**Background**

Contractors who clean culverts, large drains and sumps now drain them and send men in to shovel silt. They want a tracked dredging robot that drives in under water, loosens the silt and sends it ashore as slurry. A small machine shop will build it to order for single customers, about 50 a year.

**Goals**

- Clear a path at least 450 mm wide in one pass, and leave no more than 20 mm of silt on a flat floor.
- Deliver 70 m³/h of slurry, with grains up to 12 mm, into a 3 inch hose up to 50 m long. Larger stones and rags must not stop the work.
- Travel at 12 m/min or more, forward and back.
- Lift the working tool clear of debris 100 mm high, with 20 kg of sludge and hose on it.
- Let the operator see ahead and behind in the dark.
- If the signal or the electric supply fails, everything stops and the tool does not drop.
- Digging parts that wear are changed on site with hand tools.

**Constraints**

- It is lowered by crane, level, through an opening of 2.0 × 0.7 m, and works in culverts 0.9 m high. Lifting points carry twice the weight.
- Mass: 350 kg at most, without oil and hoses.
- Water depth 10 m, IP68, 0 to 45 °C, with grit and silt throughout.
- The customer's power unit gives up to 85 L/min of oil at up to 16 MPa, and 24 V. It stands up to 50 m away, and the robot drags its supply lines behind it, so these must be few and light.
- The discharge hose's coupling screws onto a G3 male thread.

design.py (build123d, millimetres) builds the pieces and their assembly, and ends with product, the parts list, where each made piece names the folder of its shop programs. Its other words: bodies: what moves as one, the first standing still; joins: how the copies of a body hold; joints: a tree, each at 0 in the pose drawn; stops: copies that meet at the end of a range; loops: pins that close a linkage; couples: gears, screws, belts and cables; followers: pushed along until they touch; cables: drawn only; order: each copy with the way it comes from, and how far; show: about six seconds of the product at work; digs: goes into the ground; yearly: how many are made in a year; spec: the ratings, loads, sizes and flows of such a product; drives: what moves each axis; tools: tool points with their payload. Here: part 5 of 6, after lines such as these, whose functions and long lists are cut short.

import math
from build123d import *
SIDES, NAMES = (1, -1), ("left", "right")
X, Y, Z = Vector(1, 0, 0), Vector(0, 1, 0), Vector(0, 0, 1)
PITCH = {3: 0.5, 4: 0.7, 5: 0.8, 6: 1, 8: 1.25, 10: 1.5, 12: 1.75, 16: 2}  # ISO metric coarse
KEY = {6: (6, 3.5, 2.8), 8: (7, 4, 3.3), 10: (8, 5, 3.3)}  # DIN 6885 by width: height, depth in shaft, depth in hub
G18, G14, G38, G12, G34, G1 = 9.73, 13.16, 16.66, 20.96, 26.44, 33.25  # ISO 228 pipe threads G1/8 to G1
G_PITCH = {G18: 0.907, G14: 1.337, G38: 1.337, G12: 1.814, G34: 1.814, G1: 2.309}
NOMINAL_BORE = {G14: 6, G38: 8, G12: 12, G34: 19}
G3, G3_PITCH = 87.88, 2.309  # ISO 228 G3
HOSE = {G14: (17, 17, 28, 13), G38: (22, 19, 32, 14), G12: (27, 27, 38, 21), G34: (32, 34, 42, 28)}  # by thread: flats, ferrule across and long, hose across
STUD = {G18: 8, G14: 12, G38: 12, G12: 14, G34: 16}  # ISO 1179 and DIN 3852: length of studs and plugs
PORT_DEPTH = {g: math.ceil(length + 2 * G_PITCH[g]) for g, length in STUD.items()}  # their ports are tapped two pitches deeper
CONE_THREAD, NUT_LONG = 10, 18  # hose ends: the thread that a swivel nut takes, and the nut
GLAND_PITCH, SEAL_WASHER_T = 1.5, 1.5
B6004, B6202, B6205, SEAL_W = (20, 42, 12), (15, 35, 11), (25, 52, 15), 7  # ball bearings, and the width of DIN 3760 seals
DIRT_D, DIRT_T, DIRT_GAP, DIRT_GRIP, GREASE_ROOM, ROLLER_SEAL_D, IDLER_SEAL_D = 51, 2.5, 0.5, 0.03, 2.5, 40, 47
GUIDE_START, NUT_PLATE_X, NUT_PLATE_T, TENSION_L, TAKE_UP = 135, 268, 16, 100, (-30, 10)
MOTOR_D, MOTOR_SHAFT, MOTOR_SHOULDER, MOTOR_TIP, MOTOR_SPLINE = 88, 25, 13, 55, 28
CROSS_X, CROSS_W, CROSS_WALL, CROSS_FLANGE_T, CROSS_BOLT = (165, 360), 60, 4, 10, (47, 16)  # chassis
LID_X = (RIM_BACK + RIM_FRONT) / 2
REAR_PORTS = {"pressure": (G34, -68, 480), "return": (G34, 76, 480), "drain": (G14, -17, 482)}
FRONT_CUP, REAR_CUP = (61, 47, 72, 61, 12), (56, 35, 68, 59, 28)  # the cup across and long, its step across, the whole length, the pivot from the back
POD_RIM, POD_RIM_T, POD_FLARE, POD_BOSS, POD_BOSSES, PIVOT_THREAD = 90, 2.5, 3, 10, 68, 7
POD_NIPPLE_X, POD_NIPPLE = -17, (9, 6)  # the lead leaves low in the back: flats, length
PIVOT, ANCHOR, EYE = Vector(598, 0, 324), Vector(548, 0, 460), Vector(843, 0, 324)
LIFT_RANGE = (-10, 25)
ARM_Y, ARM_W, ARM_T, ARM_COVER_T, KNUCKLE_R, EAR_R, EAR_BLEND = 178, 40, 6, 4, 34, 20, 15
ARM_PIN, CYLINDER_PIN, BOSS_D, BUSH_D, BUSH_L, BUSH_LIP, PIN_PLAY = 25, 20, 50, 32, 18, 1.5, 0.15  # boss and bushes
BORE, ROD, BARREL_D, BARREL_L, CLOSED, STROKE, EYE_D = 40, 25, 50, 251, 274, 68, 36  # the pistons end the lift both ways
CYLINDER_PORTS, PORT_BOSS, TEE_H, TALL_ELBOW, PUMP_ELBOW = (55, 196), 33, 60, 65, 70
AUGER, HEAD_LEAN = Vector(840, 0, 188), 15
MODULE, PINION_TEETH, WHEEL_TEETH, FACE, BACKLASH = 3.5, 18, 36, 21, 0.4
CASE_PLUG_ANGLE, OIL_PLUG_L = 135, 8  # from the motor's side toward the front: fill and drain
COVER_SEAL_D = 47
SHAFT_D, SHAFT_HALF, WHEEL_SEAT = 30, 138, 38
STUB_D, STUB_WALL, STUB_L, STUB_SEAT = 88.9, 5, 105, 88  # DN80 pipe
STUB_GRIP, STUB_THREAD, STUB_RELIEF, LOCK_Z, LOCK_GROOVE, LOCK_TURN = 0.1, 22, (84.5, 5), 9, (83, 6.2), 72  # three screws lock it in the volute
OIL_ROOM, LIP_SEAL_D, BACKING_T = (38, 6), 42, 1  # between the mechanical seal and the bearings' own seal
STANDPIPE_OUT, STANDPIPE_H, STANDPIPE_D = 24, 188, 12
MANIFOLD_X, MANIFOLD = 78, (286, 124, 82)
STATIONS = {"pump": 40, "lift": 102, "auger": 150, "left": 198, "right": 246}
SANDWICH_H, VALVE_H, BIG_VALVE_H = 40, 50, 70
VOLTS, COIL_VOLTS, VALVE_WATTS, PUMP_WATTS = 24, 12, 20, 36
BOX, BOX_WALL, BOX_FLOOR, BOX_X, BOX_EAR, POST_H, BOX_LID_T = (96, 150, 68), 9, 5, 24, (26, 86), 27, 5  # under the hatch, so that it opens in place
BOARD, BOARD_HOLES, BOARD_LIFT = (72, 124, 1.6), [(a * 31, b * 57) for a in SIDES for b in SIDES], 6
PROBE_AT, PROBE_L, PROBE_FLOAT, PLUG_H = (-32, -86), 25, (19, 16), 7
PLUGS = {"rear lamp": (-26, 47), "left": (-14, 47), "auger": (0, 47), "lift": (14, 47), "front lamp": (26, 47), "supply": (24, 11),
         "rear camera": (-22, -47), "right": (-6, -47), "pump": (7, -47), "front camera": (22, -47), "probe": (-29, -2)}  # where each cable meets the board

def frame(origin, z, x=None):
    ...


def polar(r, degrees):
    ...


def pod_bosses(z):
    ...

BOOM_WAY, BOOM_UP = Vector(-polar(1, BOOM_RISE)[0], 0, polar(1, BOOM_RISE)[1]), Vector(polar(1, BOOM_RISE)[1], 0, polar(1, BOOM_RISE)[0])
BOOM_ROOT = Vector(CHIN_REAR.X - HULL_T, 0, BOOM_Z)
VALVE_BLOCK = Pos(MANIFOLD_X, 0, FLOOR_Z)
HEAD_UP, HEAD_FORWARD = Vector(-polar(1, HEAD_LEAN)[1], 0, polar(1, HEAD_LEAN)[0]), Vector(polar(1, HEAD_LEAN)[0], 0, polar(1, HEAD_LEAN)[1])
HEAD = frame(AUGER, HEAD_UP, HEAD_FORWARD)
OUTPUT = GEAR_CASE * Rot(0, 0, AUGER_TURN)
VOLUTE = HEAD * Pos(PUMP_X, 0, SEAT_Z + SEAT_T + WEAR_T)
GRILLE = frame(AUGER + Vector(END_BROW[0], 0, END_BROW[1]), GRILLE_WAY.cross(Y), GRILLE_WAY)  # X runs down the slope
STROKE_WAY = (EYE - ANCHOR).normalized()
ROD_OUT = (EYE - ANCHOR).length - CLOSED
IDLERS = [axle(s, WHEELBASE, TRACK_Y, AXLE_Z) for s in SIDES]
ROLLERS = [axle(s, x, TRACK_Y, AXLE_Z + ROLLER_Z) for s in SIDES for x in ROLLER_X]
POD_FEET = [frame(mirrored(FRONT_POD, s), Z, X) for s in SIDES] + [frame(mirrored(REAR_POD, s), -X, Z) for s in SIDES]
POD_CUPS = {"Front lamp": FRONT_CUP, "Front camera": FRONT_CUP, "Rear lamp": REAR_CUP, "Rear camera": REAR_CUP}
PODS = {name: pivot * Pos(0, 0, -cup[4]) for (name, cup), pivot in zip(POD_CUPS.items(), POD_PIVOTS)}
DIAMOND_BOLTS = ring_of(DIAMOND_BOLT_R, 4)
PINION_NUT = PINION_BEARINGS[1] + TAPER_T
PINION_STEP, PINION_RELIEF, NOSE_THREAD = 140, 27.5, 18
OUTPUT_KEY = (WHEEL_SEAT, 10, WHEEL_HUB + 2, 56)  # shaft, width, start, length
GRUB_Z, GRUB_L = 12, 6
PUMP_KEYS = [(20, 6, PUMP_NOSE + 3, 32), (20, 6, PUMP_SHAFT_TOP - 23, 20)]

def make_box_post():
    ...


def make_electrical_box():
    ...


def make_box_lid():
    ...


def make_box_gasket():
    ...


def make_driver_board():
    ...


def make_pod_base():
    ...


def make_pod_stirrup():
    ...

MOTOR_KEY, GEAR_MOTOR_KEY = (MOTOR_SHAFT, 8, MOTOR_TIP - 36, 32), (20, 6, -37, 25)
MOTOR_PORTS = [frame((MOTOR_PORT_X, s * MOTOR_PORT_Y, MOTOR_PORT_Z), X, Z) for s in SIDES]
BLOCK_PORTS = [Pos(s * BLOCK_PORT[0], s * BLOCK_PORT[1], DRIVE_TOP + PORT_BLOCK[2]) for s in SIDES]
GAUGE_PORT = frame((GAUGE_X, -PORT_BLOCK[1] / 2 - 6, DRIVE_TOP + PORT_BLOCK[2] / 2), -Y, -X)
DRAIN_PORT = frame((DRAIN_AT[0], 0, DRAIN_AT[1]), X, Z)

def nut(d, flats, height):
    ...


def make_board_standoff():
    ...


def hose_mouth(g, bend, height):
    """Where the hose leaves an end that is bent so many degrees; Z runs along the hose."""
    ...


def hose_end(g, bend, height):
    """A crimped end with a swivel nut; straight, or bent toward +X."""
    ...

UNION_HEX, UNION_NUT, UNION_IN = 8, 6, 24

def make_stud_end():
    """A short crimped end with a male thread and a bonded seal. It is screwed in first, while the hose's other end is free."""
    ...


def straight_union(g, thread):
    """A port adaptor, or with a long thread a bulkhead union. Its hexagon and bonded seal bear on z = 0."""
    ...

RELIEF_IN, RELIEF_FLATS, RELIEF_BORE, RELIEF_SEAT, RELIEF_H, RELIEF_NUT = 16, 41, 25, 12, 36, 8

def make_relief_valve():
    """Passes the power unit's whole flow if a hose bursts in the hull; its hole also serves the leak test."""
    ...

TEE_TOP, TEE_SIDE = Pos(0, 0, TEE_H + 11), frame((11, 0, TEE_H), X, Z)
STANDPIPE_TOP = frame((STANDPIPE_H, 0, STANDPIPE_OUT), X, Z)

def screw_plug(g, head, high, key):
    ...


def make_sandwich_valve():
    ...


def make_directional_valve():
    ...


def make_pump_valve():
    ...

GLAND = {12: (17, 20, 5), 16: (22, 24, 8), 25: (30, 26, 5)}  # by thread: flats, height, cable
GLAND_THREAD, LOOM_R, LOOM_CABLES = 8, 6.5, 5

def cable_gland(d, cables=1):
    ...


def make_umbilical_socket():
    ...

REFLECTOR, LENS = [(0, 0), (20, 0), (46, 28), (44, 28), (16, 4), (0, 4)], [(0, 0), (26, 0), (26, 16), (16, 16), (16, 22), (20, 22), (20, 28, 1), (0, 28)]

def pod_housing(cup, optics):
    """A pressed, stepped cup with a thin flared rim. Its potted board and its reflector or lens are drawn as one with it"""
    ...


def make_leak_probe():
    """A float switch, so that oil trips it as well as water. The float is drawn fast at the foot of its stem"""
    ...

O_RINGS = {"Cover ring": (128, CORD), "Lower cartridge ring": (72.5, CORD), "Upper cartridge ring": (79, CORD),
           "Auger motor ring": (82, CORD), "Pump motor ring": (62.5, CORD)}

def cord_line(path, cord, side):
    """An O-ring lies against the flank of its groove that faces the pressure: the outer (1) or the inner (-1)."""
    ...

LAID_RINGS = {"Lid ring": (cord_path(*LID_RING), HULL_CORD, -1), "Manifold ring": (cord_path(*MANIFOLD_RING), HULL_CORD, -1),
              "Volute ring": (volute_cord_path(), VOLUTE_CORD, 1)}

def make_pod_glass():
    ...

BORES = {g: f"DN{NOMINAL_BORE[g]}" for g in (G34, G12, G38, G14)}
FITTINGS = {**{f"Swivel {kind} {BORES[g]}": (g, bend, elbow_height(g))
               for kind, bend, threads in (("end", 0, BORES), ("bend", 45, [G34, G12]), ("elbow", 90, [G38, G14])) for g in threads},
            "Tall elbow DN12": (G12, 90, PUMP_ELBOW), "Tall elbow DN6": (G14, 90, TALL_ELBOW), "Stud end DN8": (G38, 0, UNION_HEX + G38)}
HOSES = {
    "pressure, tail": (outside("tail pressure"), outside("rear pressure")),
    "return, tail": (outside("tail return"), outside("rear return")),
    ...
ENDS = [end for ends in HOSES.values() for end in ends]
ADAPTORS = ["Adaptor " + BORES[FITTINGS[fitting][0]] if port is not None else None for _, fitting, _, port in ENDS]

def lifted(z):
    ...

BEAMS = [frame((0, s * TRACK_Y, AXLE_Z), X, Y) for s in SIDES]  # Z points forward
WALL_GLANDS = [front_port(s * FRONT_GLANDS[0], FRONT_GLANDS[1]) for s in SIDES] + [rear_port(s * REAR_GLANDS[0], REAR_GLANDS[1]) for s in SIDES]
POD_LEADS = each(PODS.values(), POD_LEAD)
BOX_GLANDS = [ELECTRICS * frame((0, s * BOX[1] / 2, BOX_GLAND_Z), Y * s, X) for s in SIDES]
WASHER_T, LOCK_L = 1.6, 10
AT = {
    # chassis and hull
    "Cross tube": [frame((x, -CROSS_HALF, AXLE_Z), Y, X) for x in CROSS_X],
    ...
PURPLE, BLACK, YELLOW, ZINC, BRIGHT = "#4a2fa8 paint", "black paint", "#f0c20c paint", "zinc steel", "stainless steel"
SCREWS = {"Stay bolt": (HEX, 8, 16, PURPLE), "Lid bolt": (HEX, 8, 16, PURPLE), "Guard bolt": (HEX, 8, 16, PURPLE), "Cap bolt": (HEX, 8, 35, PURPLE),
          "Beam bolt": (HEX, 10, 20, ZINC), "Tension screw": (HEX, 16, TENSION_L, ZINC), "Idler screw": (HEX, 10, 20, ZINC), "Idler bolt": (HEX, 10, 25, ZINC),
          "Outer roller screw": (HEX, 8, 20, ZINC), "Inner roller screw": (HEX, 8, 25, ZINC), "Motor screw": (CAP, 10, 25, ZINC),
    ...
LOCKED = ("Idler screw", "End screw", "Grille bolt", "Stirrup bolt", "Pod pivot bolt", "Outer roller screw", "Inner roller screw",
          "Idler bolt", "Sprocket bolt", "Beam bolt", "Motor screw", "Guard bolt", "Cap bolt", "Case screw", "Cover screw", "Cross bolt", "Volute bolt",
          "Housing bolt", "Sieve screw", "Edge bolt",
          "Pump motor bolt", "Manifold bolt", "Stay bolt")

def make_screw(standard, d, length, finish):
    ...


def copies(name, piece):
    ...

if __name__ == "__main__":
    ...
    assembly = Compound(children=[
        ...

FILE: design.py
        *copies("Gallery plug", screw_plug(G12, 26, 4, 10)),  # Gallery plug
        *copies("Port plug", screw_plug(G18, 14, 3, 5)),  # Port plug
        *copies("Sandwich valve", make_sandwich_valve()),  # Sandwich valve
        *copies("Directional valve", make_directional_valve()),  # Directional valve
        *copies("Valve screw", make_screw(*SCREWS["Valve screw"])),  # Valve screw
        *copies("Pump valve", make_pump_valve()),  # Pump valve
        *copies("Pump valve screw", make_screw(*SCREWS["Pump valve screw"])),  # Pump valve screw
        *copies("Box post", make_box_post()),  # Box post
        *copies("Electrical box", make_electrical_box()),  # Electrical box
        *copies("Box screw", make_screw(*SCREWS["Box screw"])),  # Box screw
        *copies("Board standoff", make_board_standoff()),  # Board standoff
        *copies("Driver board", make_driver_board()),  # Driver board
        *copies("Board screw", make_screw(*SCREWS["Board screw"])),  # Board screw
        *copies("Leak probe", make_leak_probe()),  # Leak probe
        *copies("Loom gland", cable_gland(25, LOOM_CABLES)),  # Loom gland
        *copies("Box gasket", make_box_gasket()),  # Box gasket
        *copies("Box lid", make_box_lid()),  # Box lid
        *copies("Box lid screw", make_screw(*SCREWS["Box lid screw"])),  # Box lid screw
        *copies("Wall gland", cable_gland(12)),  # Wall gland
        *copies("Wall gland nut", nut(12, GLAND[12][0], 3)),  # Wall gland nut
        *copies("Main gland", cable_gland(16)),  # Main gland
        *copies("Main gland nut", nut(16, GLAND[16][0], 3)),  # Main gland nut
        *copies("Umbilical socket", make_umbilical_socket()),  # Umbilical socket
        *copies("Relief valve", make_relief_valve()),  # Relief valve
        *copies("Relief nut", nut(G1, RELIEF_FLATS, RELIEF_NUT)),  # Relief nut
        *copies("Pod base", make_pod_base()),  # Pod base
        *copies("Pod stirrup", make_pod_stirrup()),  # Pod stirrup
        *copies("Stirrup bolt", make_screw(*SCREWS["Stirrup bolt"])),  # Stirrup bolt
        *copies("Pod pivot bolt", make_screw(*SCREWS["Pod pivot bolt"])),  # Pod pivot bolt
        *copies("Front lamp", pod_housing(FRONT_CUP, REFLECTOR)),  # Front lamp
        *copies("Front lamp glass", make_pod_glass()),  # Front lamp glass
        *copies("Front camera", pod_housing(FRONT_CUP, LENS)),  # Front camera
        *copies("Front camera glass", make_pod_glass()),  # Front camera glass
        *copies("Rear lamp", pod_housing(REAR_CUP, REFLECTOR)),  # Rear lamp
        *copies("Rear lamp glass", make_pod_glass()),  # Rear lamp glass
        *copies("Rear camera", pod_housing(REAR_CUP, LENS)),  # Rear camera
        *copies("Rear camera glass", make_pod_glass()),  # Rear camera glass
        *copies("Union DN19", straight_union(G34, UNION_IN)),  # Union DN19
        *copies("Union DN12", straight_union(G12, UNION_IN)),  # Union DN12
        *copies("Union DN8", straight_union(G38, UNION_IN)),  # Union DN8
        *copies("Union DN6", straight_union(G14, UNION_IN)),  # Union DN6
        *copies("Union nut DN19", nut(G34, HOSE[G34][0], UNION_NUT)),  # Union nut DN19
        *copies("Union nut DN12", nut(G12, HOSE[G12][0], UNION_NUT)),  # Union nut DN12
        *copies("Union nut DN8", nut(G38, HOSE[G38][0], UNION_NUT)),  # Union nut DN8
        *copies("Union nut DN6", nut(G14, HOSE[G14][0], UNION_NUT)),  # Union nut DN6
        *copies("Adaptor DN19", straight_union(G34, STUD[G34])),  # Adaptor DN19
        *copies("Adaptor DN12", straight_union(G12, STUD[G12])),  # Adaptor DN12
        *copies("Adaptor DN8", straight_union(G38, STUD[G38])),  # Adaptor DN8
        *copies("Adaptor DN6", straight_union(G14, STUD[G14])),  # Adaptor DN6
        *copies("Swivel end DN19", hose_end(*FITTINGS["Swivel end DN19"])),  # Swivel end DN19
        *copies("Swivel end DN12", hose_end(*FITTINGS["Swivel end DN12"])),  # Swivel end DN12
        *copies("Swivel end DN8", hose_end(*FITTINGS["Swivel end DN8"])),  # Swivel end DN8
        *copies("Swivel end DN6", hose_end(*FITTINGS["Swivel end DN6"])),  # Swivel end DN6
        *copies("Stud end DN8", make_stud_end()),  # Stud end DN8
        *copies("Swivel bend DN19", hose_end(*FITTINGS["Swivel bend DN19"])),  # Swivel bend DN19
        *copies("Swivel bend DN12", hose_end(*FITTINGS["Swivel bend DN12"])),  # Swivel bend DN12
        *copies("Swivel elbow DN8", hose_end(*FITTINGS["Swivel elbow DN8"])),  # Swivel elbow DN8
        *copies("Swivel elbow DN6", hose_end(*FITTINGS["Swivel elbow DN6"])),  # Swivel elbow DN6
        *copies("Tall elbow DN12", hose_end(*FITTINGS["Tall elbow DN12"])),  # Tall elbow DN12
        *copies("Tall elbow DN6", hose_end(*FITTINGS["Tall elbow DN6"])),  # Tall elbow DN6
    ])


# ================================================================ the product: pieces
S235, S355, C45, WEAR, CRMO = "mild steel S235", "structural steel S355", "steel C45", "wear steel 450 HB", "alloy steel 42CrMo4"
INOX, IRON, ALU, NBR = "stainless steel 304", "cast iron", "aluminium 6061-T6", "rubber NBR"
PIN_STEEL, GEAR_STEEL = "stainless steel 420", "case-hardening steel 16MnCr5"
OILED, PICKLED = "blackened steel", "#756e69 stainless steel"
MADE = {
    (S235, PURPLE): ["Cross tube", "Cross flange", "Hull leg", "Keel", "Stern rib", "Hull floor", "Left hull side", "Right hull side", "Hull front",
                     "Front cheek", "Front gusset", "Rear cheek", "Side rim", "End rim",
                     "Lifting lug", "Stern lug", "Pod shelf", "Pod tab", "Tail boom", "Coupler plate", "Boom stay", "Bracket top", "Box post", "Lid",
                     "Track guard", "Arm roof", "Arm sole", "Arm boss", "Shroud",
                     "End plate", "Duct side", "Duct cheek", "Duct floor", "Pedestal foot", "Pedestal tube", "Pedestal top", "Pump seat", "Grille strut", "Grille bar",
                     "Grille tab", "Grille", "Grille rib", "Bearing cap", "Auger core"],
    (S355, PURPLE): ["Hull rear", "Arm bracket", "Arm plate", "Bracket tie", "Right hand flight", "Left hand flight", "Wiper", "Left sieve", "Right sieve"],
    (S355, BLACK): ["Inner beam plate", "Outer beam plate", "Motor packer", "Motor plate", "Nut plate", "Fork head", "Fork bar"],
    (S235, BLACK): ["Fork guide", "Guard standoff"],
    (WEAR, BLACK): ["Sprocket", "Idler disc"],
    (WEAR, YELLOW): ["Wear plate"],
    (WEAR, PURPLE): ["Cutting edge"],
    (C45, BLACK): ["Idler hub", "Roller", "Gear case", "Case cover"],
    (C45, OILED): ["Pinion cartridge", "Pump coupling", "Bearing spacer", "Manifold"],
    (CRMO, BLACK): ["Sprocket hub"],
    (CRMO, OILED): ["Auger coupling"],
    (CRMO, "ground steel"): ["Pinion shaft"],
    (INOX, BRIGHT): ["Idler guard", "Roller guard", "Seal backing", "Cover shim", "Cartridge shim", "End washer", "Pod stirrup", "Pod base",
                     "Pinion shim", "Impeller shim", "Slinger"],
    (INOX, PICKLED): ["Discharge stub"],
    (PIN_STEEL, BRIGHT): ["Rod pin", "Output shaft", "Idler axle", "Roller axle", "Auger stub", "Pump shaft"],
    (PIN_STEEL, PURPLE): ["Arm pin", "Anchor pin"],
    ("phosphor bronze", "bronze"): ["Arm bush"],
    (IRON, YELLOW): ["Bearing housing"],
    (CRMO, YELLOW): ["Volute"],
    (CRMO, "steel"): ["Impeller"],
    (ALU, "aluminium"): ["Electrical box", "Box lid"],
    (NBR, "black rubber"): ["Box gasket"],
    ("FR4", "green"): ["Driver board"],
}


def xyz(v):
    return [round(c, 4) for c in v]


def thread(male, d, place, z0, z1, pitch=None):
    return {"male": male, "d": d, "pitch": pitch or {**PITCH, **G_PITCH}[d], "from": xyz((place * lifted(z0)).position),
            "to": xyz((place * lifted(z1)).position)}


def ports(g, places, depth=None):
    return [thread(False, g, place, 0, -(depth or PORT_DEPTH[g])) for place in places]


def stud(d, length, pitch=None):
    return [thread(True, d, Location(), 0, -length, pitch)]


def unit(name, grams, finish=ZINC, material="steel", threads=()):
    return {"bought": name, "material": material, "finish": finish, "grams": grams, **({"threads": list(threads)} if threads else {})}


def key_unit(d, width, start, length):
    return unit(f"parallel key DIN6885 A {width} x {KEY[width][0]} x {length}, steel C45", round(width * KEY[width][0] * length * 0.0075), "steel", C45)


def seal_unit(d, outside, grams):
    return unit(f"rotary shaft seal {d} x {outside} x {SEAL_W}, pressure type BABSL, 5 bar, stainless spring, nbr", grams, "black rubber", "rubber")


def cord_unit(path, cord, side):
    length = cord_line(path, cord, side).length
    return unit(f"O-ring cord {cord} mm, NBR 70, vulcanised endless, {length:.0f} long", round(length * cord * cord / 1000), "black rubber", NBR)


def fitting_unit(g, bend, height):
    shape = {0: "straight", 45: "45 degrees", 90: f"90 degrees, drop {height:.0f}"}[bend]
    return unit(f"crimped hose end {BORES[g]}, BSP swivel nut, {shape}", round(g * g * (0.33 + height * bend / 45000)),
                threads=[thread(False, g, Location(), 0, CONE_THREAD + 1)])


def union_unit(kind, g, length):
    return unit(f"{kind} BSP {BORES[g]} with bonded seal", round((g * g - NOMINAL_BORE[g] ** 2) * (length + 32) / 160),
                threads=[*stud(g, length), thread(True, g, Location(), UNION_HEX, UNION_HEX + CONE_THREAD + 3)])


TRACK_MOTOR = "orbital hydraulic motor BMP-200, 200 cm3, 400 N m, SAE A 4-bolt, shaft 25, internal drain"
AUGER_DRIVE = "orbital hydraulic motor BMR-100, 100 cm3, 240 N m, SAE A 4-bolt, splined shaft DIN 5482 25 x 22"
PUMP_DRIVE = "hydraulic piston motor 25 cm3, 16 MPa, 3000 rpm, shaft 20"
CYLINDER = f"stainless oil cylinder, bore {BORE}, rod {ROD}, stroke {STROKE}, closed centres {CLOSED}, bushed eyes {CYLINDER_PIN}, 160 bar"
TAPER_BEARING, FACE_SEAL = "taper roller bearing 30206, 30 x 62 x 17.25", "mechanical seal 25 mm, silicon carbide faces, NBR bellows"
POD_KINDS = {"lamp": "underwater LED lamp 24 V 10 W with driver", "camera": "underwater low-light camera 24 V 2 W"}
POD_UNITS = {name: f"{POD_KINDS[name.split()[1]]}, stainless cup {cup[0]} with toughened glass and moulded lead, IP68" for name, cup in POD_CUPS.items()}
SHAFT_THREAD = [thread(False, 8, Location(), MOTOR_TIP, MOTOR_TIP - 20)]
BOUGHT = {
    "Rubber track": unit("endless rubber track belt 150 wide, 60 mm pitch, 28 links, steel cords", 9500, "#4c4a4e rubber", "rubber"),
    "Track motor": unit(TRACK_MOTOR, 6900, BLACK, IRON, ports(G38, MOTOR_PORTS)),
    "Track motor shaft": unit(TRACK_MOTOR, 830, "steel", threads=SHAFT_THREAD),
    "Auger motor": unit(AUGER_DRIVE, 6000, "#242022 paint", IRON, ports(G38, MOTOR_PORTS)),
    "Auger motor shaft": unit(AUGER_DRIVE, 830, "steel"),
    "Pump motor": unit(PUMP_DRIVE, 5200, "#b9a896 paint", IRON, ports(G14, [DRAIN_PORT])),
    "Pump motor block": unit(PUMP_DRIVE, 900, "#a89868 zinc steel", threads=ports(G12, BLOCK_PORTS) + ports(G14, [GAUGE_PORT])),
    "Pump motor shaft": unit(PUMP_DRIVE, 400, "steel"),
    "Cylinder barrel": unit(CYLINDER, 2200, "polished stainless steel", INOX, ports(G14, [Pos(x, 0, PORT_BOSS) for x in CYLINDER_PORTS])),
    "Cylinder rod": unit(CYLINDER, 1200, "chrome"),
    "Bevel pinion": unit("straight bevel gear, module 3.5, 18 teeth, splined bore DIN 5482 25 x 22, case-hardened 60 HRC", 430, OILED, GEAR_STEEL),
    "Bevel wheel": unit("straight bevel gear, module 3.5, 36 teeth, bore 38 with keyway, case-hardened 60 HRC", 1750, OILED, GEAR_STEEL),
    # Sealed and greased ball bearings; those of idlers and rollers, pressed on both rings, have C4 clearance. Glands and unions come with their sealing rings
    **{f"{name} {ring} ring": {"bought": "BEARING " + size} for name, size in (("Idler", "6004"), ("Roller", "6202"), ("Head", "6205"))
       for ring in ("inner", "outer")},
    "Taper cup": unit(TAPER_BEARING, 76, "ground steel", "bearing steel 100Cr6"),
    "Taper cone": unit(TAPER_BEARING, 154, "ground steel", "bearing steel 100Cr6"),
    # The outer seals face the water with their sprung lips; the room behind them is packed with grease
    "Idler seal": seal_unit(20, IDLER_SEAL_D, 18), "Roller seal": seal_unit(15, ROLLER_SEAL_D, 14), "Cap seal": seal_unit(30, 52, 19),
    "Cover seal": seal_unit(30, COVER_SEAL_D, 16), "Bearing seal": seal_unit(25, LIP_SEAL_D, 13),
    "Seal head": unit(FACE_SEAL, 60, BRIGHT, INOX), "Seal seat": unit(FACE_SEAL, 14, "dark grey", "ceramic"),
    "Seat cup": unit(FACE_SEAL, 5, "black rubber", NBR),
    "Grease nipple": unit("stainless cone-head grease nipple M6 x 1", 3, BRIGHT, INOX, stud(6, 5.5)),
    "Relief valve": unit("stainless bulkhead check valve G1 with bonded seal, bore 25, opens outward at 0.3 bar", 330, BRIGHT, INOX, stud(G1, RELIEF_IN)),
    "Relief nut": unit("bulkhead lock nut BSP G1", 36, threads=[thread(False, G1, Location(), 0, RELIEF_NUT)]),
    "Case vent": unit("stainless relief vent R1/8 with sealant, opens outward at 0.3 bar", 8, BRIGHT, INOX, stud(G18, OIL_PLUG_L)),
    "Circlip": unit("bore circlip DIN 472 52 x 2, groove 55 x 2.15", 9, OILED, "spring steel"),
    "Idler circlip": unit("shaft circlip DIN 471 20 x 1.2, groove 19 x 1.3", 1.308, "blackened spring steel", "spring steel"),
    "Roller circlip": unit("shaft circlip DIN 471 15 x 1, groove 14.3 x 1.1", 0.718, "blackened spring steel", "spring steel"),
    "Shaft nut": unit("self-locking shaft nut KM6, M30 x 1.5", 43, "steel", threads=[thread(False, 30, Location(), 0, 7, 1.5)]),
    "Motor key": key_unit(*MOTOR_KEY), "Wheel key": key_unit(*OUTPUT_KEY),
    "Impeller key": key_unit(*PUMP_KEYS[0]), "Pump shaft key": key_unit(*PUMP_KEYS[1]), "Pump motor key": key_unit(*GEAR_MOTOR_KEY),
    **{name: {"bought": f"{standard} M{d}x{length}" + " with thread lock" * (name in LOCKED), "finish": finish}
       for name, (standard, d, length, finish) in SCREWS.items()},
    "Tension nut": {"bought": "ISO4032 M16"}, "Grub screw": {"bought": f"ISO4026 M5x{GRUB_L} with thread lock"},
    "Stub lock screw": {"bought": f"ISO4026 M6x{LOCK_L} with thread lock"},
    "Guard washer": {"bought": "ISO7089 M8", "finish": PURPLE}, "Manifold washer": {"bought": "ISO7089 M8"},
    "Grille washer": {"bought": "ISO7089 M6", "finish": BRIGHT},
    "Gallery plug": unit("screw plug G1/2 with captive NBR seal, hexagon socket 10", 46, threads=stud(G12, STUD[G12])),
    "Port plug": unit("screw plug G1/8 with captive NBR seal, hexagon socket 5", 7, threads=stud(G18, STUD[G18])),
    "Oil plug": unit("stainless taper pipe plug R1/8 with sealant, hexagon socket 5", 4, BRIGHT, INOX, stud(G18, OIL_PLUG_L)),
    "Sandwich valve": unit("sandwich plate ISO 4401-03 with load checks and adjustable port reliefs", 1200, OILED),
    "Directional valve": unit(f"proportional 4/3 solenoid valve ISO 4401-03, current-controlled coils {COIL_VOLTS} V {VALVE_WATTS} W", 2100, "blue paint", IRON),
    "Pump valve": unit(f"proportional 4/2 solenoid valve ISO 4401-05, motor spool, current-controlled coil {COIL_VOLTS} V {PUMP_WATTS} W", 4500, "blue paint", IRON),
    "Board standoff": unit("hexagon spacer M3 x 6 with 4 mm stud, brass", 1.3, "brass", "brass", [*stud(3, BOX_FLOOR - 1), *ports(3, [lifted(BOARD_LIFT)], 5)]),
    "Leak probe": unit("miniature float switch M8 for oil and water, reed contact, foam float", 14, BRIGHT, INOX, [thread(True, 8, Location(), 0, BOX_FLOOR)]),
    "Loom gland": unit(f"brass multi-hole gland M25 x 1.5, {LOOM_CABLES} cables of 5 mm", 55, "nickel", "brass", stud(25, GLAND_THREAD, GLAND_PITCH)),
    "Umbilical socket": unit("underwater power and signal socket with moulded lead, 8 pins, M16 x 1.5, 24 V 10 A", 45, "nickel", "brass",
                             stud(16, 12, GLAND_PITCH)),
    "Wall gland": unit("long-thread brass gland M12 x 1.5 with bonded seal, cable 5 mm, IP68", 16, "nickel", "brass", stud(12, GLAND_THREAD, GLAND_PITCH)),
    "Main gland": unit("long-thread brass gland M16 x 1.5 with bonded seal, cable 8 mm, IP68", 27, "nickel", "brass", stud(16, GLAND_THREAD, GLAND_PITCH)),
    **{name + " gland nut": unit(f"brass lock nut M{d} x 1.5", 2, "nickel", "brass", [thread(False, d, Location(), 0, 3, GLAND_PITCH)])
       for name, d in (("Wall", 12), ("Main", 16))},
    **{name: unit(POD_UNITS[name], 420, BRIGHT, INOX, ports(5, pod_bosses(cup[4]), PIVOT_THREAD)) for name, cup in POD_CUPS.items()},
    **{name + " glass": unit(POD_UNITS[name], 40, "clear", "glass") for name in POD_CUPS},
    **{name: {"bought": f"ORING {bore}x{cord}"} for name, (bore, cord) in O_RINGS.items()},
    **{name: cord_unit(*sizes) for name, sizes in LAID_RINGS.items()},
    "Riser tee": unit("adjustable run tee G1/4, long stud with lock nut and seal", 110, threads=[*stud(G14, STUD[G14]), thread(True, G14, TEE_TOP, 0, CONE_THREAD + 1),
            thread(True, G14, TEE_SIDE, 0, CONE_THREAD + 1)]),
    "Drain standpipe": unit(f"adjustable stud elbow G1/4 with {STANDPIPE_D} mm standpipe and BSP union", 190,
                            threads=[*stud(G14, STUD[G14]), thread(True, G14, STANDPIPE_TOP, 0, CONE_THREAD + 1)]),
    "Motor plug": unit("hexagon plug G1/4 with captive seal", 45, threads=stud(G14, STUD[G14])),
    **{"Union " + bore: union_unit("bulkhead union", g, UNION_IN) for g, bore in BORES.items()},
    **{"Adaptor " + bore: union_unit("straight port adaptor", g, STUD[g]) for g, bore in BORES.items()},
    **{"Union nut " + bore: unit(f"bulkhead lock nut BSP {bore}", round((1.1 * HOSE[g][0] ** 2 - g * g) / 27), threads=[thread(False, g, Location(), 0, UNION_NUT)])
       for g, bore in BORES.items()},
    **{name: fitting_unit(*sizes) for name, sizes in FITTINGS.items()},
    "Stud end DN8": unit("crimped hose end DN8, BSP male stud with bonded seal, straight", 80, threads=stud(G38, STUD[G38])),
}
PIECES = {**{name: {"folder": name.lower().replace(" ", "_"), "material": material, "finish": finish} for (material, finish), names in MADE.items()
             for name in names}, **BOUGHT}
PIECES["Pinion shaft"]["threads"] = [thread(True, SHAFT_D, Location(), PINION_STEP, PINION_NUT, 1.5)]
PIECES["Discharge stub"]["threads"] = [thread(True, G3, Location(), STUB_L, STUB_L - STUB_THREAD, G3_PITCH)]


# ================================================================ the product: bodies, joins and joints
def every(*names):
    return [f"{name}-{k + 1}" for name in names for k in range(len(AT[name]))]


def share(k, count, *names):
    """The k-th of so many equal shares of each piece's copies."""
    return [copy for name in names for copy in every(name)[k * len(AT[name]) // count:(k + 1) * len(AT[name]) // count]]


def some(name, *numbers):
    return [f"{name}-{k}" for k in numbers]


def place_of(copy):
    name, k = copy.rsplit("-", 1)
    return AT[name][int(k) - 1]


def way_of(place, local=Z):
    return (place * Pos(local)).position - place.position


def joined(how, first, second):
    """Pairs the two lists in order; the shorter one is spread over the longer."""
    count = max(len(first), len(second))
    return [[first[k * len(first) // count], second[k * len(second) // count], how] for k in range(count)]


def welds(name, *others):
    return [join for other in others for join in joined("weld", every(name), every(other))]


def numbered(names):
    return [name and f"{name}-{names[:k + 1].count(name)}" for k, name in enumerate(names)]


END_COPIES = numbered([end[1] for end in ENDS])
ADAPTOR_OF = {copy: adaptor for copy, adaptor in zip(END_COPIES, numbered(ADAPTORS)) if adaptor}
HOSE_ENDS = {name: END_COPIES[2 * k:2 * k + 2] for k, name in enumerate(HOSES)}
HEAD_WELDMENT = ["Shroud", "End plate", "Duct side", "Duct cheek", "Duct floor", "Pedestal foot", "Pedestal tube", "Pedestal top", "Pump seat",
                 "Grille strut", "Grille bar", "Grille tab", "Arm plate", "Arm roof", "Arm sole", "Arm boss"]


def adaptors(ends):
    return [ADAPTOR_OF[copy] for copy in ends if copy in ADAPTOR_OF]


def ends_on(body):
    return [copy for copy, end in zip(END_COPIES, ENDS) if end[0] == body]


def fittings_on(body):
    return adaptors(ends_on(body)) + ends_on(body)[::-1]


BODIES = {"frame": every("Hull floor")}
for k, side in enumerate(NAMES):
    BODIES[side + " sprocket"] = share(k, 2, "Sprocket", "Sprocket hub", "Sprocket bolt", "Track motor shaft") + some("Motor key", k + 1) + some("End washer",
            4 * k + 1) + some("End screw", 4 * k + 1)
    BODIES[side + " fork"] = share(k, 2, "Fork head", "Fork bar", "Idler axle", "Idler screw", "Idler inner ring", "Idler circlip", "Idler guard")
    BODIES[side + " tension screw"] = share(k, 2, "Tension screw")
    BODIES[side + " idler"] = share(k, 2, "Idler disc", "Idler hub", "Idler bolt", "Idler outer ring", "Idler seal")
    BODIES[side + " barrel"] = share(k, 2, "Cylinder barrel") + fittings_on(side + " barrel") + every("Riser tee") * k
    BODIES[side + " rod"] = share(k, 2, "Cylinder rod")
    for r in range(3):
        BODIES[f"{side} roller {r + 1}"] = share(3 * k + r, 6, "Roller", "Roller outer ring", "Roller seal")
BODIES["head"] = (every(*HEAD_WELDMENT, "Arm bush", "Rod pin", "Grille", "Grille rib", "Grille washer", "Grille bolt", "Bearing cap", "Cap bolt", "Cap seal",
                        "Head outer ring", "Gear case", "Case screw", "Case cover", "Cover screw",
                        "Cover seal", "Cover shim", "Cover ring", "Taper cup", "Pinion cartridge", "Lower cartridge ring", "Upper cartridge ring",
                        "Cartridge shim", "Pinion shim", "Auger motor ring", "Auger motor", "Wear plate", "Volute", "Volute bolt", "Discharge stub", "Stub lock screw",
                        "Bearing housing", "Housing bolt", "Seal seat", "Seat cup", "Pump motor ring", "Circlip", "Bearing spacer", "Pump motor",
                        "Pump motor block", "Pump motor bolt", "Motor plug", "Drain standpipe", "Oil plug", "Case vent", "Volute ring", "Bearing seal", "Seal backing",
                        "Left sieve", "Right sieve", "Sieve screw", "Cutting edge", "Edge bolt")
                  + some("End washer", 4, 8) + some("End screw", 4, 8) + fittings_on("head"))
BODIES["auger"] = every("Output shaft", "Bevel wheel", "Wheel key", "Auger core", "Right hand flight", "Left hand flight", "Wiper", "Auger stub",
                        "Cross bolt", "Slinger") + share(1, 2, "Taper cone") + share(0, 2, "Head inner ring")
BODIES["pinion"] = every("Pinion shaft", "Bevel pinion", "Shaft nut", "Auger coupling",
                         "Auger motor shaft") + share(0, 2, "Taper cone") + some("End washer", 10) + some("End screw", 10)
BODIES["impeller"] = every("Impeller", "Pump shaft", "Impeller key", "Pump shaft key", "Seal head", "Pump coupling", "Pump motor shaft",
                           "Pump motor key", "Impeller shim", "Grub screw") + share(1, 2, "Head inner ring") + some("End washer", 9) + some("End screw", 9)

HULL_SIDES = every("Left hull side", "Right hull side")
JOINS = [
    *joined("weld", every("Cross flange"), every("Cross tube") * 2), *welds("Hull leg", "Cross tube", "Hull floor"), *welds("Keel", "Hull floor"),
    *joined("weld", every("Keel"), every("Hull leg") * 2), *welds("Hull floor", "Hull rear", "Hull front", "Front cheek", "Box post"),
    *[join for name in ("Hull floor", "Front cheek", "Front gusset", "Rear cheek", "Side rim", "Lifting lug")
      for join in joined("weld", HULL_SIDES, every(name))],
    *welds("Hull front", "Front cheek", "Front gusset", "Arm bracket"), *welds("Hull rear", "Rear cheek", "Stern rib", "Stern lug", "Pod tab", "Tail boom"),
    *welds("Hull floor", "Arm bracket"),
    *joined("weld", every("Hull front", "Hull rear"), every("End rim")), *joined("weld", every("Side rim"), every("End rim") * 2),
    *welds("Pod shelf", "Lifting lug"), *welds("Coupler plate", "Tail boom"), *welds("Bracket top", "Arm bracket"), *welds("Bracket tie", "Arm bracket"),
    *welds("Motor packer", "Inner beam plate", "Motor plate"), *welds("Inner beam plate", "Fork guide", "Nut plate"),
    *welds("Outer beam plate", "Fork guide", "Nut plate", "Guard standoff"),
    *welds("Fork head", "Fork bar"),
    *welds("Arm plate", "Arm roof", "Arm sole", "Arm boss", "Shroud"), *joined("press", every("Arm bush"), every("Arm boss")),
    *welds("Shroud", "End plate", "Duct side", "Duct floor", "Pedestal foot"), *welds("Duct side", "Duct floor", "Pump seat"), *welds("Pump seat", "Shroud"),
    *welds("Duct cheek", "Duct side", "Duct floor", "Pump seat"), *welds("Pedestal tube", "Pedestal foot", "Pedestal top", "Grille strut"),
    *welds("Grille bar", "Grille strut", "End plate"), *welds("Grille tab", "End plate"), *welds("Grille", "Grille rib"),
    *joined("weld", every("Auger core"), every("Right hand flight", "Left hand flight")),
    *welds("Wiper", "Auger core"), *joined("weld", every("Wiper"), ["Right hand flight-1", "Left hand flight-1"]),
    *[[a, b, "weld"] for hand in ("Right", "Left") for flights in [every(hand + " hand flight")] for a, b in zip(flights, flights[1:])],
    *joined("press", every("Idler inner ring", "Roller inner ring"), [*every("Idler axle"), *every("Roller axle")]),
    *joined("press", every("Idler outer ring", "Roller outer ring"), every("Idler hub", "Roller")),
    *joined("press", every("Idler seal", "Roller seal"), every("Idler hub", "Roller")),
    *joined("press", every("Idler guard", "Roller guard"), every("Idler axle", "Roller axle")),
    *joined("press", every("Cap seal"), every("Bearing cap")), *joined("press", every("Cover seal"), every("Case cover")),
    *joined("press", every("Slinger"), every("Output shaft")), *joined("press", every("Bearing seal"), every("Bearing housing")),
    *joined("press", every("Taper cup"), every("Pinion cartridge") * 2 + every("Case cover")),
    *joined("press", every("Taper cone"), every("Pinion shaft", "Output shaft")),
    *joined("press", every("Head inner ring"), every("Auger stub") + every("Pump shaft") * 2),
    *joined("press", every("Discharge stub", "Seat cup", "Seal head"), every("Volute", "Bearing housing", "Pump shaft")),
    *joined("snap", every("Circlip"), every("Bearing cap", "Bearing housing")),
    *joined("snap", every("Idler circlip", "Roller circlip"), every("Idler axle", "Roller axle")),
]


def hinge(name, on, at, axis=Y, moves=None, **more):
    return {"name": name, "type": "hinge", "on": on, "moves": moves or name, "at": xyz(at), "axis": xyz(axis), **more}


def barrel_swing(lift):
    eye = PIVOT + (EYE - PIVOT).rotate(Axis((0, 0, 0), -Y), lift)
    return round(math.degrees(math.atan2(eye.Z - ANCHOR.Z, eye.X - ANCHOR.X) - math.atan2(STROKE_WAY.Z, STROKE_WAY.X)), 1)

JOINTS = [hinge("lift", "frame", PIVOT, -Y, "head", range=list(LIFT_RANGE)), hinge("auger", "head", AUGER), hinge("pinion", "head", AUGER, HEAD_UP),
          hinge("impeller", "head", VOLUTE.position, HEAD_UP)]
COUPLES = [{"follows": "pinion", "drive": "auger", "ratio": -WHEEL_TEETH / PINION_TEETH, "between": ["Bevel pinion-1", "Bevel wheel-1"]}]
DRIVES = [{"joint": "lift", "by": ["Cylinder barrel-1", "Cylinder rod-1"], "rated": 1600, "peak": 2200, "speed": 10, "brake": True},  # both cylinders, at their shortest lever; its brake is the load checks in the sandwich valve
          {"joint": "auger", "by": ["Auger motor-1", "Auger motor shaft-1"], "rated": 200, "peak": 300, "speed": 360},
          {"joint": "impeller", "by": ["Pump motor-1", "Pump motor shaft-1"], "rated": 45, "peak": 57, "speed": 13200}]
LOOPS = []
for k, (side, s) in enumerate(zip(NAMES, SIDES)):
    n, across = k + 1, Y * (s * ARM_Y)
    JOINTS += [hinge(side + " track", "frame", AT["Sprocket"][k].position, moves=side + " sprocket"),
               {"name": side + " tension", "type": "screw", "on": "frame", "moves": side + " tension screw", "at": xyz(BEAMS[k].position), "axis": xyz(X),
                "pitch": PITCH[16],
                "range": [360 * mm / PITCH[16] for mm in TAKE_UP], "holds_by": [f"Tension screw-{n}", f"Tension nut-{n}"]},  # a plain bolt with a jam nut: past this range it screws out
               {"name": side + " take-up", "type": "slide", "on": "frame", "moves": side + " fork", "at": xyz(IDLERS[k].position), "axis": xyz(X),
                "range": list(TAKE_UP)},
               hinge(side + " idler", side + " fork", IDLERS[k].position),
               *[hinge(f"{side} roller {r + 1}", "frame", ROLLERS[3 * k + r].position) for r in range(3)],
               hinge(side + " barrel", "frame", ANCHOR + across, -Y, range=[barrel_swing(lift) for lift in LIFT_RANGE]),
               {"name": side + " rod", "type": "slide", "on": side + " barrel", "moves": side + " rod", "at": xyz(EYE + across), "axis": xyz(STROKE_WAY),
                "range": [-ROD_OUT, STROKE - ROD_OUT]}]
    COUPLES.append({"follows": side + " idler", "drive": side + " track", "between": [f"Idler disc-{n}", f"Sprocket-{n}"], "belt": f"Rubber track-{n}"})
    COUPLES += [{"follows": f"{side} roller {r + 1}", "drive": side + " track", "between": [f"Roller-{3 * k + r + 1}", f"Sprocket-{n}"],
                 "belt": f"Rubber track-{n}"} for r in range(3)]
    DRIVES.append({"joint": side + " track", "by": [f"Track motor-{n}", f"Track motor shaft-{n}"], "rated": 270, "peak": 400, "speed": 126})
    LOOPS.append({"between": [side + " rod", "head"], "at": xyz(EYE + across), "axis": xyz(Y)})
FOLLOWERS = [{"joint": side + " take-up", "between": [f"Fork head-{k + 1}", f"Tension screw-{k + 1}"], "toward": -1} for k, side in enumerate(NAMES)]  # the belt's pull, not a spring, keeps the fork on its screw


# ================================================================ the product: order of assembly
def put(copies, way, travel):
    return [{"put": copies, "from": xyz(way.normalized()), "travel": travel}]


def led(copies, *moves):
    """In along several straight moves, given from its place outward."""
    return [{"put": copies, "path": [xyz(move) for move in moves]}]


def axial(copies, travel, local=Z):
    """Each along its own axis; those that point the same way share a step."""
    ways = {}
    for copy in copies:
        ways.setdefault(tuple(xyz(way_of(place_of(copy), local))), []).append(copy)
    return [step for way, alike in ways.items() for step in put(alike, Vector(way), travel)]


def first(copies):
    return [{"put": copies}]


def group(name, *steps):
    return [{"group": name, "steps": [step for several in steps for step in several]}]


def rings(name, k):
    return [f"{name} inner ring-{k}", f"{name} outer ring-{k}"]


def wheel_steps(name, k, shell, out):
    """A hub or roller on its fixed axle: a bearing, a circlip, a seal and a dirt guard from each end."""
    return (first([f"{shell}-{k}"]) + put(rings(name, 2 * k - 1), out, 60) + put([f"{name} axle-{k}"], -out, 100) + put(rings(name, 2 * k), -out, 60)
            + axial(some(name + " circlip", 2 * k - 1, 2 * k), 40)
            + axial(some(name + " seal", 2 * k - 1, 2 * k), 40) + axial(some(name + " guard", 2 * k - 1, 2 * k), 20))


def track_unit(k):
    side, out, n = NAMES[k], Y * SIDES[k], k + 1
    mine = lambda *names: share(k, 2, *names)
    rollers = [step for r in range(3 * k + 1, 3 * k + 4) for step in group(f"roller {r}", wheel_steps("Roller", r, "Roller", out))
               + put([f"@roller {r}"], -Z, 100)]
    return group(side + " track unit",
                 first(mine("Inner beam plate")), put(mine("Motor packer"), out, 30), put(mine("Motor plate"), out, 30), put(mine("Nut plate"), out, 30),
                 put(mine("Fork guide"), out, 90), put(mine("Outer beam plate"), out, 30), put(mine("Guard standoff"), out, 30),
                 rollers, axial(mine("Outer roller screw"), 90), axial(mine("Inner roller screw"), 40),
                 group(side + " tension screw", first(mine("Tension screw")), put(mine("Tension nut"), X, 120)), put([f"@{side} tension screw"], -X, 420),
                 group(side + " idler", wheel_steps("Idler", n, "Idler hub", out), put(mine("Idler disc"), out, 50), axial(mine("Idler bolt"), 50)),
                 group(side + " fork", first(mine("Fork head")), put(mine("Fork bar"), Z, 60), put([f"@{side} idler"], X, 200), axial(mine("Idler screw"), 40)),
                 put([f"@{side} fork"], X, 150),
                 group(side + " sprocket", first(mine("Sprocket hub")), put(mine("Sprocket"), out, 50), axial(mine("Sprocket bolt"), 50)),
                 put([f"@{side} sprocket"], -X, 220),
                 group(side + " motor", first(mine("Track motor", "Track motor shaft")), axial(some("Motor key", n), 60)), put([f"@{side} motor"], -out, 100),
                 axial(mine("Motor screw"), 170),
                 put(some("End washer", 4 * k + 1), out, 90), axial(some("End screw", 4 * k + 1), 100),
                 [{"put": mine("Rubber track"), "in_place": "wound"}])  # the endless belt is levered on with the idler drawn in


def sideways(name, travel):
    return [step for k, s in enumerate(SIDES) for step in put(share(k, 2, name), Y * s, travel)]


def screwed_on(copies, travel=40):
    """Hose ends come on along their thread."""
    return [step for copy in copies for step in axial([copy], travel)]


HULL_STEPS = [
    *first(every("Hull floor")), *put(every("Box post"), Z, 80), *put(every("Hull leg"), -Z, 30), *put(every("Keel"), -Z, 60),
    *put(every("Cross tube"), -Z, 30), *sideways("Cross flange", 160),
    *put(every("Left hull side"), Y, 120), *put(every("Right hull side"), -Y, 120), *put(every("Hull rear"), -X, 60), *put(every("Stern rib"), X, 620),
    *put(every("Hull front"), X, 100),
    *[step for name in ("Front cheek", "Front gusset", "Rear cheek") for s, copy in zip(SIDES, every(name))
      for step in put([copy], way_of(place_of(copy)) * s, 120)],
    *put(every("Side rim"), Z, 40), *put(every("End rim"), Z, 40), *put(every("Lifting lug"), Z, 30), *sideways("Pod shelf", 100),
    *put(every("Stern lug"), -X, 40), *put(every("Pod tab"), Z, 60),
    # The rim is milled now, while the hull still fits the machine.
    *put(every("Tail boom"), -X, 100), *put(every("Coupler plate"), -X, 30),
    # Each bracket is welded and reamed by itself; both are then welded on with an alignment bar through their pivot holes.
    *[step for k, (side, s) in enumerate(zip(NAMES, SIDES)) for inner, outer in [share(k, 2, "Arm bracket")]
      for step in group(side + " bracket", first([inner]), put(share(k, 2, "Bracket top", "Bracket tie"), Y * s, 30), put([outer], Y * s, 30))
      + put([f"@{side} bracket"], X, 80)],
    *put(every("Boom stay"), BOOM_UP, 60), *axial(every("Stay bolt"), 40),
]
HULL_ENDS = [copy for name, ends in HOSE_ENDS.items() if name in REAR_PORTS or name.endswith("hull") for copy in ends]
MANIFOLD_ENDS = [copy for copy in HULL_ENDS if copy in ADAPTOR_OF]
STERN_ENDS = [HOSE_ENDS[name][0] for name in REAR_PORTS]
BOW_ENDS = [copy for copy in HULL_ENDS if copy not in MANIFOLD_ENDS + STERN_ENDS]
FLOOR_ENDS, TRACK_MOTOR_ENDS = ([ends[k] for name, ends in HOSE_ENDS.items() if "track" in name] for k in (0, 1))


def through_hatch(copies, back, x=LID_X, rise=0):
    """Down through the lid's opening at x, across the hull and onto its thread."""
    return [step for copy in copies for way, at in [(way_of(place_of(copy)) * back, place_of(copy).position)]
            for step in led([copy], way, X * (x - (at + way).X), -Y * (at + way).Y + Z * rise, Z * 260)]


def from_below(copies):
    """Up between the cross tubes, along under the floor and onto its thread."""
    return [step for copy in copies for step in led([copy], -Z * 60, X * (sum(CROSS_X) / 2 - place_of(copy).position.X), -Z * 260)]


VALVE_STEPS = [
    *axial(every("Wall gland", "Umbilical socket", "Relief valve", *["Union " + bore for bore in BORES.values()]) + some("Main gland", 1), 40),
    *[step for copy in every("Wall gland nut", "Relief nut", *["Union nut " + bore for bore in BORES.values()]) + some("Main gland nut", 1, 3)
      for step in (axial([copy], 30) if place_of(copy).position.X < BOOM_ROOT.X else through_hatch([copy], 22))],
    *through_hatch(sorted(BOW_ENDS, key=lambda copy: place_of(copy).position.Z), 13),
    *group("valve block", first(every("Manifold")), axial(every("Gallery plug", "Port plug") + adaptors(MANIFOLD_ENDS + FLOOR_ENDS), 30),
           put(every("Sandwich valve"), Z, 30), put(every("Directional valve"), Z, 30), axial(every("Valve screw"), 130),
           put(every("Pump valve"), Z, 140), axial(every("Pump valve screw"), 150), axial(every("Manifold ring"), 40)),
    *led(["@valve block"], Z * 25, -X * 30, Z * 280),
    *[step for name in ("Manifold washer", "Manifold bolt") for step in axial(every(name)[:2], 320) + from_below(every(name)[2:])],
    *[step for copy in sorted(MANIFOLD_ENDS, key=lambda copy: place_of(copy).position.X) for step in through_hatch([copy], 100, 30 * ("DN19" in copy), 70)],
    *group("electrical box", first(every("Electrical box")), put(every("Leak probe"), -Z, 20), axial(every("Board standoff"), 70),
           axial(every("Loom gland"), 40), put(every("Driver board"), Z, 60), axial(every("Board screw"), 60)),
    *put(["@electrical box"], Z, 280), *axial(every("Box screw"), 280),
    *[step for copy in STERN_ENDS for step in led([copy], way_of(place_of(copy)) * 13, X * 40, Z * 200)],
]
CLOSING_STEPS = [  # when every lead has been drawn through its gland and screwed into its plug
    *group("box lid", first(every("Box lid")), axial(some("Main gland", 2), 20), axial(some("Main gland nut", 2), 20)),
    *[step for cover in (every("Box gasket"), ["@box lid"]) for step in led(cover, Z * 4, X * 10, Z * 200)], *axial(every("Box lid screw"), 140),
    *put(every("Lid ring"), Z, 100), *put(every("Lid"), Z, 100), *axial(every("Lid bolt"), 40),
]
MOUTH_WAY = Vector(polar(1, -18)[0], 0, polar(1, -18)[1])  # out of the shroud, over its lip
SLOT_WAY = way_of(OUTPUT, X)


def cross_bolts(k):
    """The left one's head faces the shroud, and is led in between the flights."""
    left, right = some("Cross bolt", k, k + 2)
    return led([left], way_of(place_of(left)) * 61, -Y * 20, SLOT_WAY * 12, MOUTH_WAY * 240) + axial([right], 140)


HEAD_STEPS = group(
    "head",
    first(every("Shroud")), sideways("End plate", 30),
    group("pedestal", first(every("Pedestal foot")), put(every("Pedestal tube"), HEAD_UP, 80), put(every("Pedestal top"), HEAD_UP, 30)),
    put(["@pedestal"], HEAD_UP, 60), put(every("Duct floor"), -X, 60), sideways("Duct side", 60), sideways("Duct cheek", 60),
    put(every("Pump seat"), HEAD_UP, 160), put(every("Grille strut"), HEAD_UP, 160), axial(every("Grille bar", "Grille tab"), 60),
    # Each arm is welded and bored by itself; both are then welded on with the alignment bar through their bushes.
    *[group(side + " arm", first(share(k, 2, "Arm plate")[:1]), put(share(k, 2, "Arm boss"), Y * s, 60), put(share(k, 2, "Arm roof", "Arm sole"), Y * s, 60),
            put(share(k, 2, "Arm plate")[1:], Y * s, 30),
            axial(share(k, 2, "Arm bush"), 40)) + put([f"@{side} arm"], Vector(-1, 0, 1.6), 120) for k, (side, s) in enumerate(zip(NAMES, SIDES))],
    group("output shaft", first(every("Output shaft")), axial(every("Wheel key"), 40), put(every("Bevel wheel"), Y, 140),
          axial(share(1, 2, "Taper cone"), 100, -Z)),
    *[group(side + " cover", first(share(k, 2, "Case cover")), axial(share(k, 2, "Cover seal"), 40), axial(some("Taper cup", k + 3), 40),
            axial(share(k, 2, "Cover shim"), 20, -Z), axial(share(k, 2, "Cover ring"), 20, -Z)) for k, side in enumerate(NAMES)],
    *[group(side + " auger", first(share(k, 2, "Auger core")), *[axial([copy], 100, Y * s) for copy in every(hand + " hand flight")],
            put(share(k, 2, "Wiper"), -Y * s, 60))
      for k, (side, s, hand) in enumerate(zip(NAMES, SIDES, ("Right", "Left")))],
    group("gearbox", first(every("Gear case")), put(["@output shaft"], Y, 200), put(["@left cover"], Y, 120), put(["@right cover"], -Y, 120),
          axial(every("Cover screw"), 100), axial(every("Slinger"), 70), axial(some("Oil plug", 1), 30)),
    led(["@gearbox"], -HEAD_UP * 3, MOUTH_WAY * 260),
    group("pinion shaft", first(every("Pinion shaft")), put(some("Taper cone", 1), HEAD_UP, 120)),
    group("cartridge", first(every("Pinion cartridge")), axial(every("Pinion shim"), 20, -Z), axial(every("Lower cartridge ring"), 20, -Z),
          axial(every("Upper cartridge ring"), 20), axial(some("Taper cup", 1, 2), 130), put(["@pinion shaft"], -HEAD_UP, 130),
          put(some("Taper cone", 2), HEAD_UP, 130), put(every("Shaft nut"), HEAD_UP, 110),
          put(every("Bevel pinion"), -HEAD_UP, 50), axial(some("End washer", 10), 20), axial(some("End screw", 10), 30)),
    put(["@cartridge"], HEAD_UP, 220), axial(every("Auger coupling"), 100), axial(every("Cartridge shim"), 30), axial(every("Auger motor ring"), 20),
    put(every("Auger motor", "Auger motor shaft"), HEAD_UP, 110), axial(every("Case screw"), 300), axial(every("Case vent"), 30),
    *[led([f"@{side} auger"], SLOT_WAY * 28, MOUTH_WAY * 240) for side in NAMES], cross_bolts(1),
    *[group(side + " stub", first(share(k, 2, "Auger stub")), put(rings("Head", k + 1), Y * s, 40), put(share(k, 2, "Bearing cap"), Y * s, 50),
            put(some("Circlip", k + 1), -Y * s, 120), put(share(k, 2, "Cap seal"), -Y * s, 120))
      + put([f"@{side} stub"], Y * s, 110) for k, (side, s) in enumerate(zip(NAMES, SIDES))],
    axial(every("Cap bolt"), 50), cross_bolts(2),
    # The sieves slide in from the mouth, round the augers.
    [{**step, "turn": {"at": xyz(AUGER), "axis": xyz(-Y), "angle": 140}} for step in put(every("Left sieve", "Right sieve"), MOUTH_WAY, 120)],
    axial(every("Sieve screw"), 110),
    group("pump shaft", first(every("Pump shaft")), put(rings("Head", 3), -HEAD_UP, 110), put(every("Bearing spacer"), HEAD_UP, 100),
          put(rings("Head", 4), HEAD_UP, 70), axial(every("Pump shaft key"), 40)),
    group("pump motor", first(every("Pump motor", "Pump motor block", "Pump motor shaft")), axial(every("Pump motor key"), 80),
          axial(every("Motor plug", "Drain standpipe"), 40)),
    group("pump", first(every("Bearing housing")), put(every("Bearing seal"), HEAD_UP, 160), put(every("Seal backing"), HEAD_UP, 160),
          put(["@pump shaft"], HEAD_UP, 240),
          put(some("Circlip", 3), HEAD_UP, 90), put(every("Pump coupling"), HEAD_UP, 80), axial(every("Grub screw"), 40), axial(some("Oil plug", 2, 3), 40),
          put(every("Seal seat", "Seat cup"), -HEAD_UP, 80), put(every("Seal head"), -HEAD_UP, 80), put(every("Impeller shim"), -HEAD_UP, 50),
          axial(every("Impeller key"), 90), put(every("Volute"), -HEAD_UP, 70), axial(every("Housing bolt"), 200), put(every("Impeller"), -HEAD_UP, 80),
          axial(some("End washer", 9), 40), axial(some("End screw", 9), 50),
          axial(every("Pump motor ring"), 20), put(["@pump motor"], HEAD_UP, 60),
          *[led([copy], HEAD_UP * 28, way_of(HEAD, Vector(x, y, 0))) for copy, (x, y) in zip(every("Pump motor bolt"), DIAMOND_BOLTS)],
          put(every("Discharge stub"), HEAD_UP, 60), axial(every("Stub lock screw"), 20), put(every("Volute ring"), -HEAD_UP, 20)),
    put(every("Wear plate"), HEAD_UP, 300), put(["@pump"], HEAD_UP, 300), axial(every("Volute bolt"), 100),
    put(every("Cutting edge"), -Z, 40), axial(every("Edge bolt"), 30),
    group("grille", first(every("Grille")), axial(every("Grille rib"), 30, -Z)), put(["@grille"], way_of(GRILLE), 60), axial(every("Grille washer"), 20),
    axial(every("Grille bolt"), 30), screwed_on(fittings_on("head"), 20))
PIN_STEPS = [step for k, s in enumerate(SIDES) for step in (
    put(share(k, 2, "Arm pin"), Y * s, 100) + axial(share(k, 2, "Grease nipple"), 20)
    + led(share(k, 2, "Cylinder barrel", "Cylinder rod"), (Z - X) * 4, Z * 200) + axial(share(k, 2, "Anchor pin", "Rod pin"), 70)
    + axial(some("End washer", *range(4 * k + 2, 4 * k + 5)), 15) + axial(some("End screw", *range(4 * k + 2, 4 * k + 5)), 25))]
POD_STEPS = put(every("Pod base"), Z, 90) + [step for k, name in enumerate(PODS) for step in (
    put(share(k, 4, "Pod stirrup"), way_of(POD_FEET[k]), 80) + axial(share(k, 4, "Stirrup bolt"), 80)
    + put(every(name, name + " glass"), way_of(POD_FEET[k]), 100) + axial(share(k, 4, "Pod pivot bolt"), 10))]
ORDER = [*HULL_STEPS, *VALVE_STEPS,
         *[step for k, s in enumerate(SIDES) for step in track_unit(k) + put([f"@{NAMES[k]} track unit"], Y * s, 320) + axial(share(k, 2, "Beam bolt"), 40)],
         *from_below(FLOOR_ENDS),
         *screwed_on(adaptors(TRACK_MOTOR_ENDS), 30),
         *screwed_on([copy for copy in ends_on("frame") if copy not in HULL_ENDS + FLOOR_ENDS], 20), *HEAD_STEPS,
         *put(["@head"], X, 300), *PIN_STEPS, *axial(every("Riser tee"), 30), *screwed_on(fittings_on("left barrel") + fittings_on("right barrel"), 20),
         *POD_STEPS, *CLOSING_STEPS,
         *sideways("Track guard", 40), *axial(every("Guard washer"), 20), *axial(every("Guard bolt"), 30)]


# ================================================================ the product: hoses and cables
# The free points of each hose and cable, stretch by stretch
WAYS = {
    "pressure, tail": [[(-452, -61, 725), (-403, -41, 712), (-355, -22, 692), (-310, -12, 661), (-272, -19, 620), (-241, -38, 575), (-203, -58, 533)]],
    "return, tail": [[(-451, 71, 724), (-399, 79, 713), (-350, 97, 700), (-308, 118, 677), (-274, 130, 639), (-249, 124, 597), (-227, 105, 557), (-195, 85, 526)]],
    "drain, tail": [[(-469, 85, 775), (-427, 118, 772), (-386, 144, 750), (-354, 148, 707), (-336, 124, 661), (-325, 82, 624), (-292, 44, 593), (-245, 18, 563),
                     (-193, -1, 532)]],
    "pressure": [[(46, -149, 440), (97, -178, 424), (155, -190, 406), (212, -179, 389)]],
    "return": [[(45, 152, 426), (97, 175, 403), (153, 185, 381), (210, 177, 362)]],
    "drain": [[(57, -50, 467), (123, -92, 480), (191, -121, 475), (257, -115, 459), (315, -86, 441), (361, -34, 435)]],
    "pump A, hull": [[(201, -170, 356), (265, -171, 352), (323, -146, 365)]],
    "pump B, hull": [[(203, 168, 398), (264, 167, 391), (321, 147, 382)]],
    "lift A, hull": [[(270, -113, 340), (323, -119, 333)]],
    "lift B, hull": [[(262, 115, 447), (311, 119, 471), (352, 92, 486), (367, 44, 485), (368, -7, 477), (366, -58, 463), (370, -102, 438)]],
    "auger A, hull": [[(312, 115, 428), (354, 123, 421)]],
    "auger B, hull": [[(320, -102, 400), (356, -82, 393), (384, -52, 385)]],
    "left track A": [[(267, -22, 216), (245, 11, 191), (215, 47, 190), (182, 75, 206), (140, 91, 219)]],
    "left track B": [[(270, 39, 230), (252, 49, 206), (227, 62, 192), (199, 76, 188), (170, 86, 188), (139, 93, 187)]],
    "right track A": [[(309, -41, 216), (272, -55, 191), (227, -71, 190), (185, -83, 206), (141, -92, 218)]],
    "right track B": [[(311, 24, 214), (279, -4, 187), (241, -35, 183), (201, -63, 188), (157, -86, 190)]],
    "pump A": [[(489, -148, 582), (495, -169, 603), (563, -192, 725), (586, -124, 767)]],
    "pump B": [[(549, 84, 462), (606, 65, 570), (629, 48, 591), (660, -63, 673), (646, -80, 695), (593, -88, 735)]],
    "motor drain": [[(513, 94, 517), (535, 104, 539), (626, 131, 684), (593, 119, 728)]],
    "auger B": [[(513, 114, 346), (541, 123, 359), (607, 69, 399), (612, 42, 412)]],
    "auger A": [[(542, 135, 395), (643, 21, 442)]],
    "lift A": [[(545, -87, 404), (542, -99, 432), (530, -107, 458), (522, -111, 499), (539, -124, 538)]],
    "lift B": [[(530, -121, 369), (599, -155, 484), (644, -161, 520), (686, -170, 541)]],
    "lift A, across": [[(557, -149, 580), (535, -138, 548), (537, -132, 486), (556, -117, 410), (523, -68, 327), (500, 10, 348), (515, 58, 381), (535, 99, 429),
                        (539, 109, 498), (552, 120, 533)]],
    "lift B, across": [[(837, -66, 444), (843, 6, 450), (821, 75, 454)]],
    "supply cable": [[(-466, 4, 701), (-380, 10, 638), (-296, 17, 573), (-203, 21, 523)], [(-19, 19, 486), (24, 14, 480)]],
    "front lamp cable": [[(310, 241, 562), (305, 249, 545), (315, 256, 534), (345, 258, 534), (379, 238, 535), (407, 198, 531), (438, 156, 522)],
                         [(339, 124, 459), (275, 127, 446), (210, 130, 432), (147, 135, 419), (83, 142, 405)], [(41, 49, 386)]],
    "front camera cable": [[(310, -241, 562), (305, -249, 545), (315, -256, 534), (345, -258, 534), (379, -238, 535), (407, -198, 531), (438, -156, 522)],
                           [(339, -121, 458), (275, -125, 445), (211, -129, 431), (147, -135, 418), (83, -142, 405)], [(38, -50, 384)]],
    "rear lamp cable": [[(-80, 170, 495), (-99, 174, 469), (-129, 151, 477)], [(-44, 123, 459), (-19, 132, 436), (5, 130, 411)], [(9, 49, 389)]],
    "rear camera cable": [[(-80, -170, 495), (-99, -174, 469), (-129, -151, 477)], [(-47, -124, 452), (-31, -136, 420), (-1, -134, 399)], [(13, -52, 391)]],
    "lift cable": [[(162, 54, 497), (136, 88, 485), (108, 114, 462), (83, 129, 429), (48, 135, 401)], [(30, 55, 384)]],
    "auger cable": [[(206, 68, 504), (164, 103, 484), (118, 123, 452), (69, 140, 422)], [(25, 53, 393)]],
    "left cable": [[(248, 66, 504), (203, 102, 487), (156, 119, 454), (111, 130, 417), (61, 143, 388)], [(15, 52, 382)]],
    "right cable": [[(285, -71, 502), (229, -106, 481), (169, -121, 444), (111, -137, 401), (43, -149, 365)], [(18, -53, 383)]],
    "pump cable": [[(112, -56, 479), (98, -90, 458), (81, -122, 436), (49, -134, 412)], [(28, -52, 392)]],
    "probe cable": [[(-19, -84, 379), (-26, -100, 402), (-13, -124, 411), (16, -128, 399)], [(17, -41, 390), (3, -16, 391)]],
}


def along(place, z0, z1, body="frame"):
    """A straight stretch on a fitting's axis."""
    return [(body, (place * lifted(z)).position, way_of(place) * math.copysign(1, z1 - z0)) for z in (z0, z1)]


def in_ferrule(end):
    body, fitting, place, _ = end
    return body, place * hose_mouth(*FITTINGS[fitting])


def hose_stretches(name):
    (first_body, first_mouth), (last_body, last_mouth) = map(in_ferrule, HOSES[name])
    return [along(first_mouth, -5, 0, first_body)[1:], along(last_mouth, 0, -5, last_body)[:1]]


def into_box(name, side, hole):
    gland = BOX_GLANDS[side] * Pos(*polar(LOOM_R, 360 * hole / LOOM_CABLES), 0)
    return [along(gland, GLAND[25][1], 2 - GLAND_THREAD), along(AT["Driver board"][0] * Pos(*PLUGS[name], BOARD[2]), PLUG_H, 0)]


def pod_stretches(name, k, hole):
    return [along(POD_LEADS[k], 1 - POD_NIPPLE[1], POD_NIPPLE[1]), along(WALL_GLANDS[k], GLAND[12][1], -GLAND_THREAD), *into_box(name, k % 2, hole)]


def valve_stretches(name, side, hole):
    top = BIG_VALVE_H if name == "pump" else SANDWICH_H + VALVE_H
    return [along(VALVE_BLOCK * frame((STATIONS[name], 0, MANIFOLD[2] + top + 8), Y * SIDES[side], X), 0, 14)[1:], *into_box(name, side, hole)]
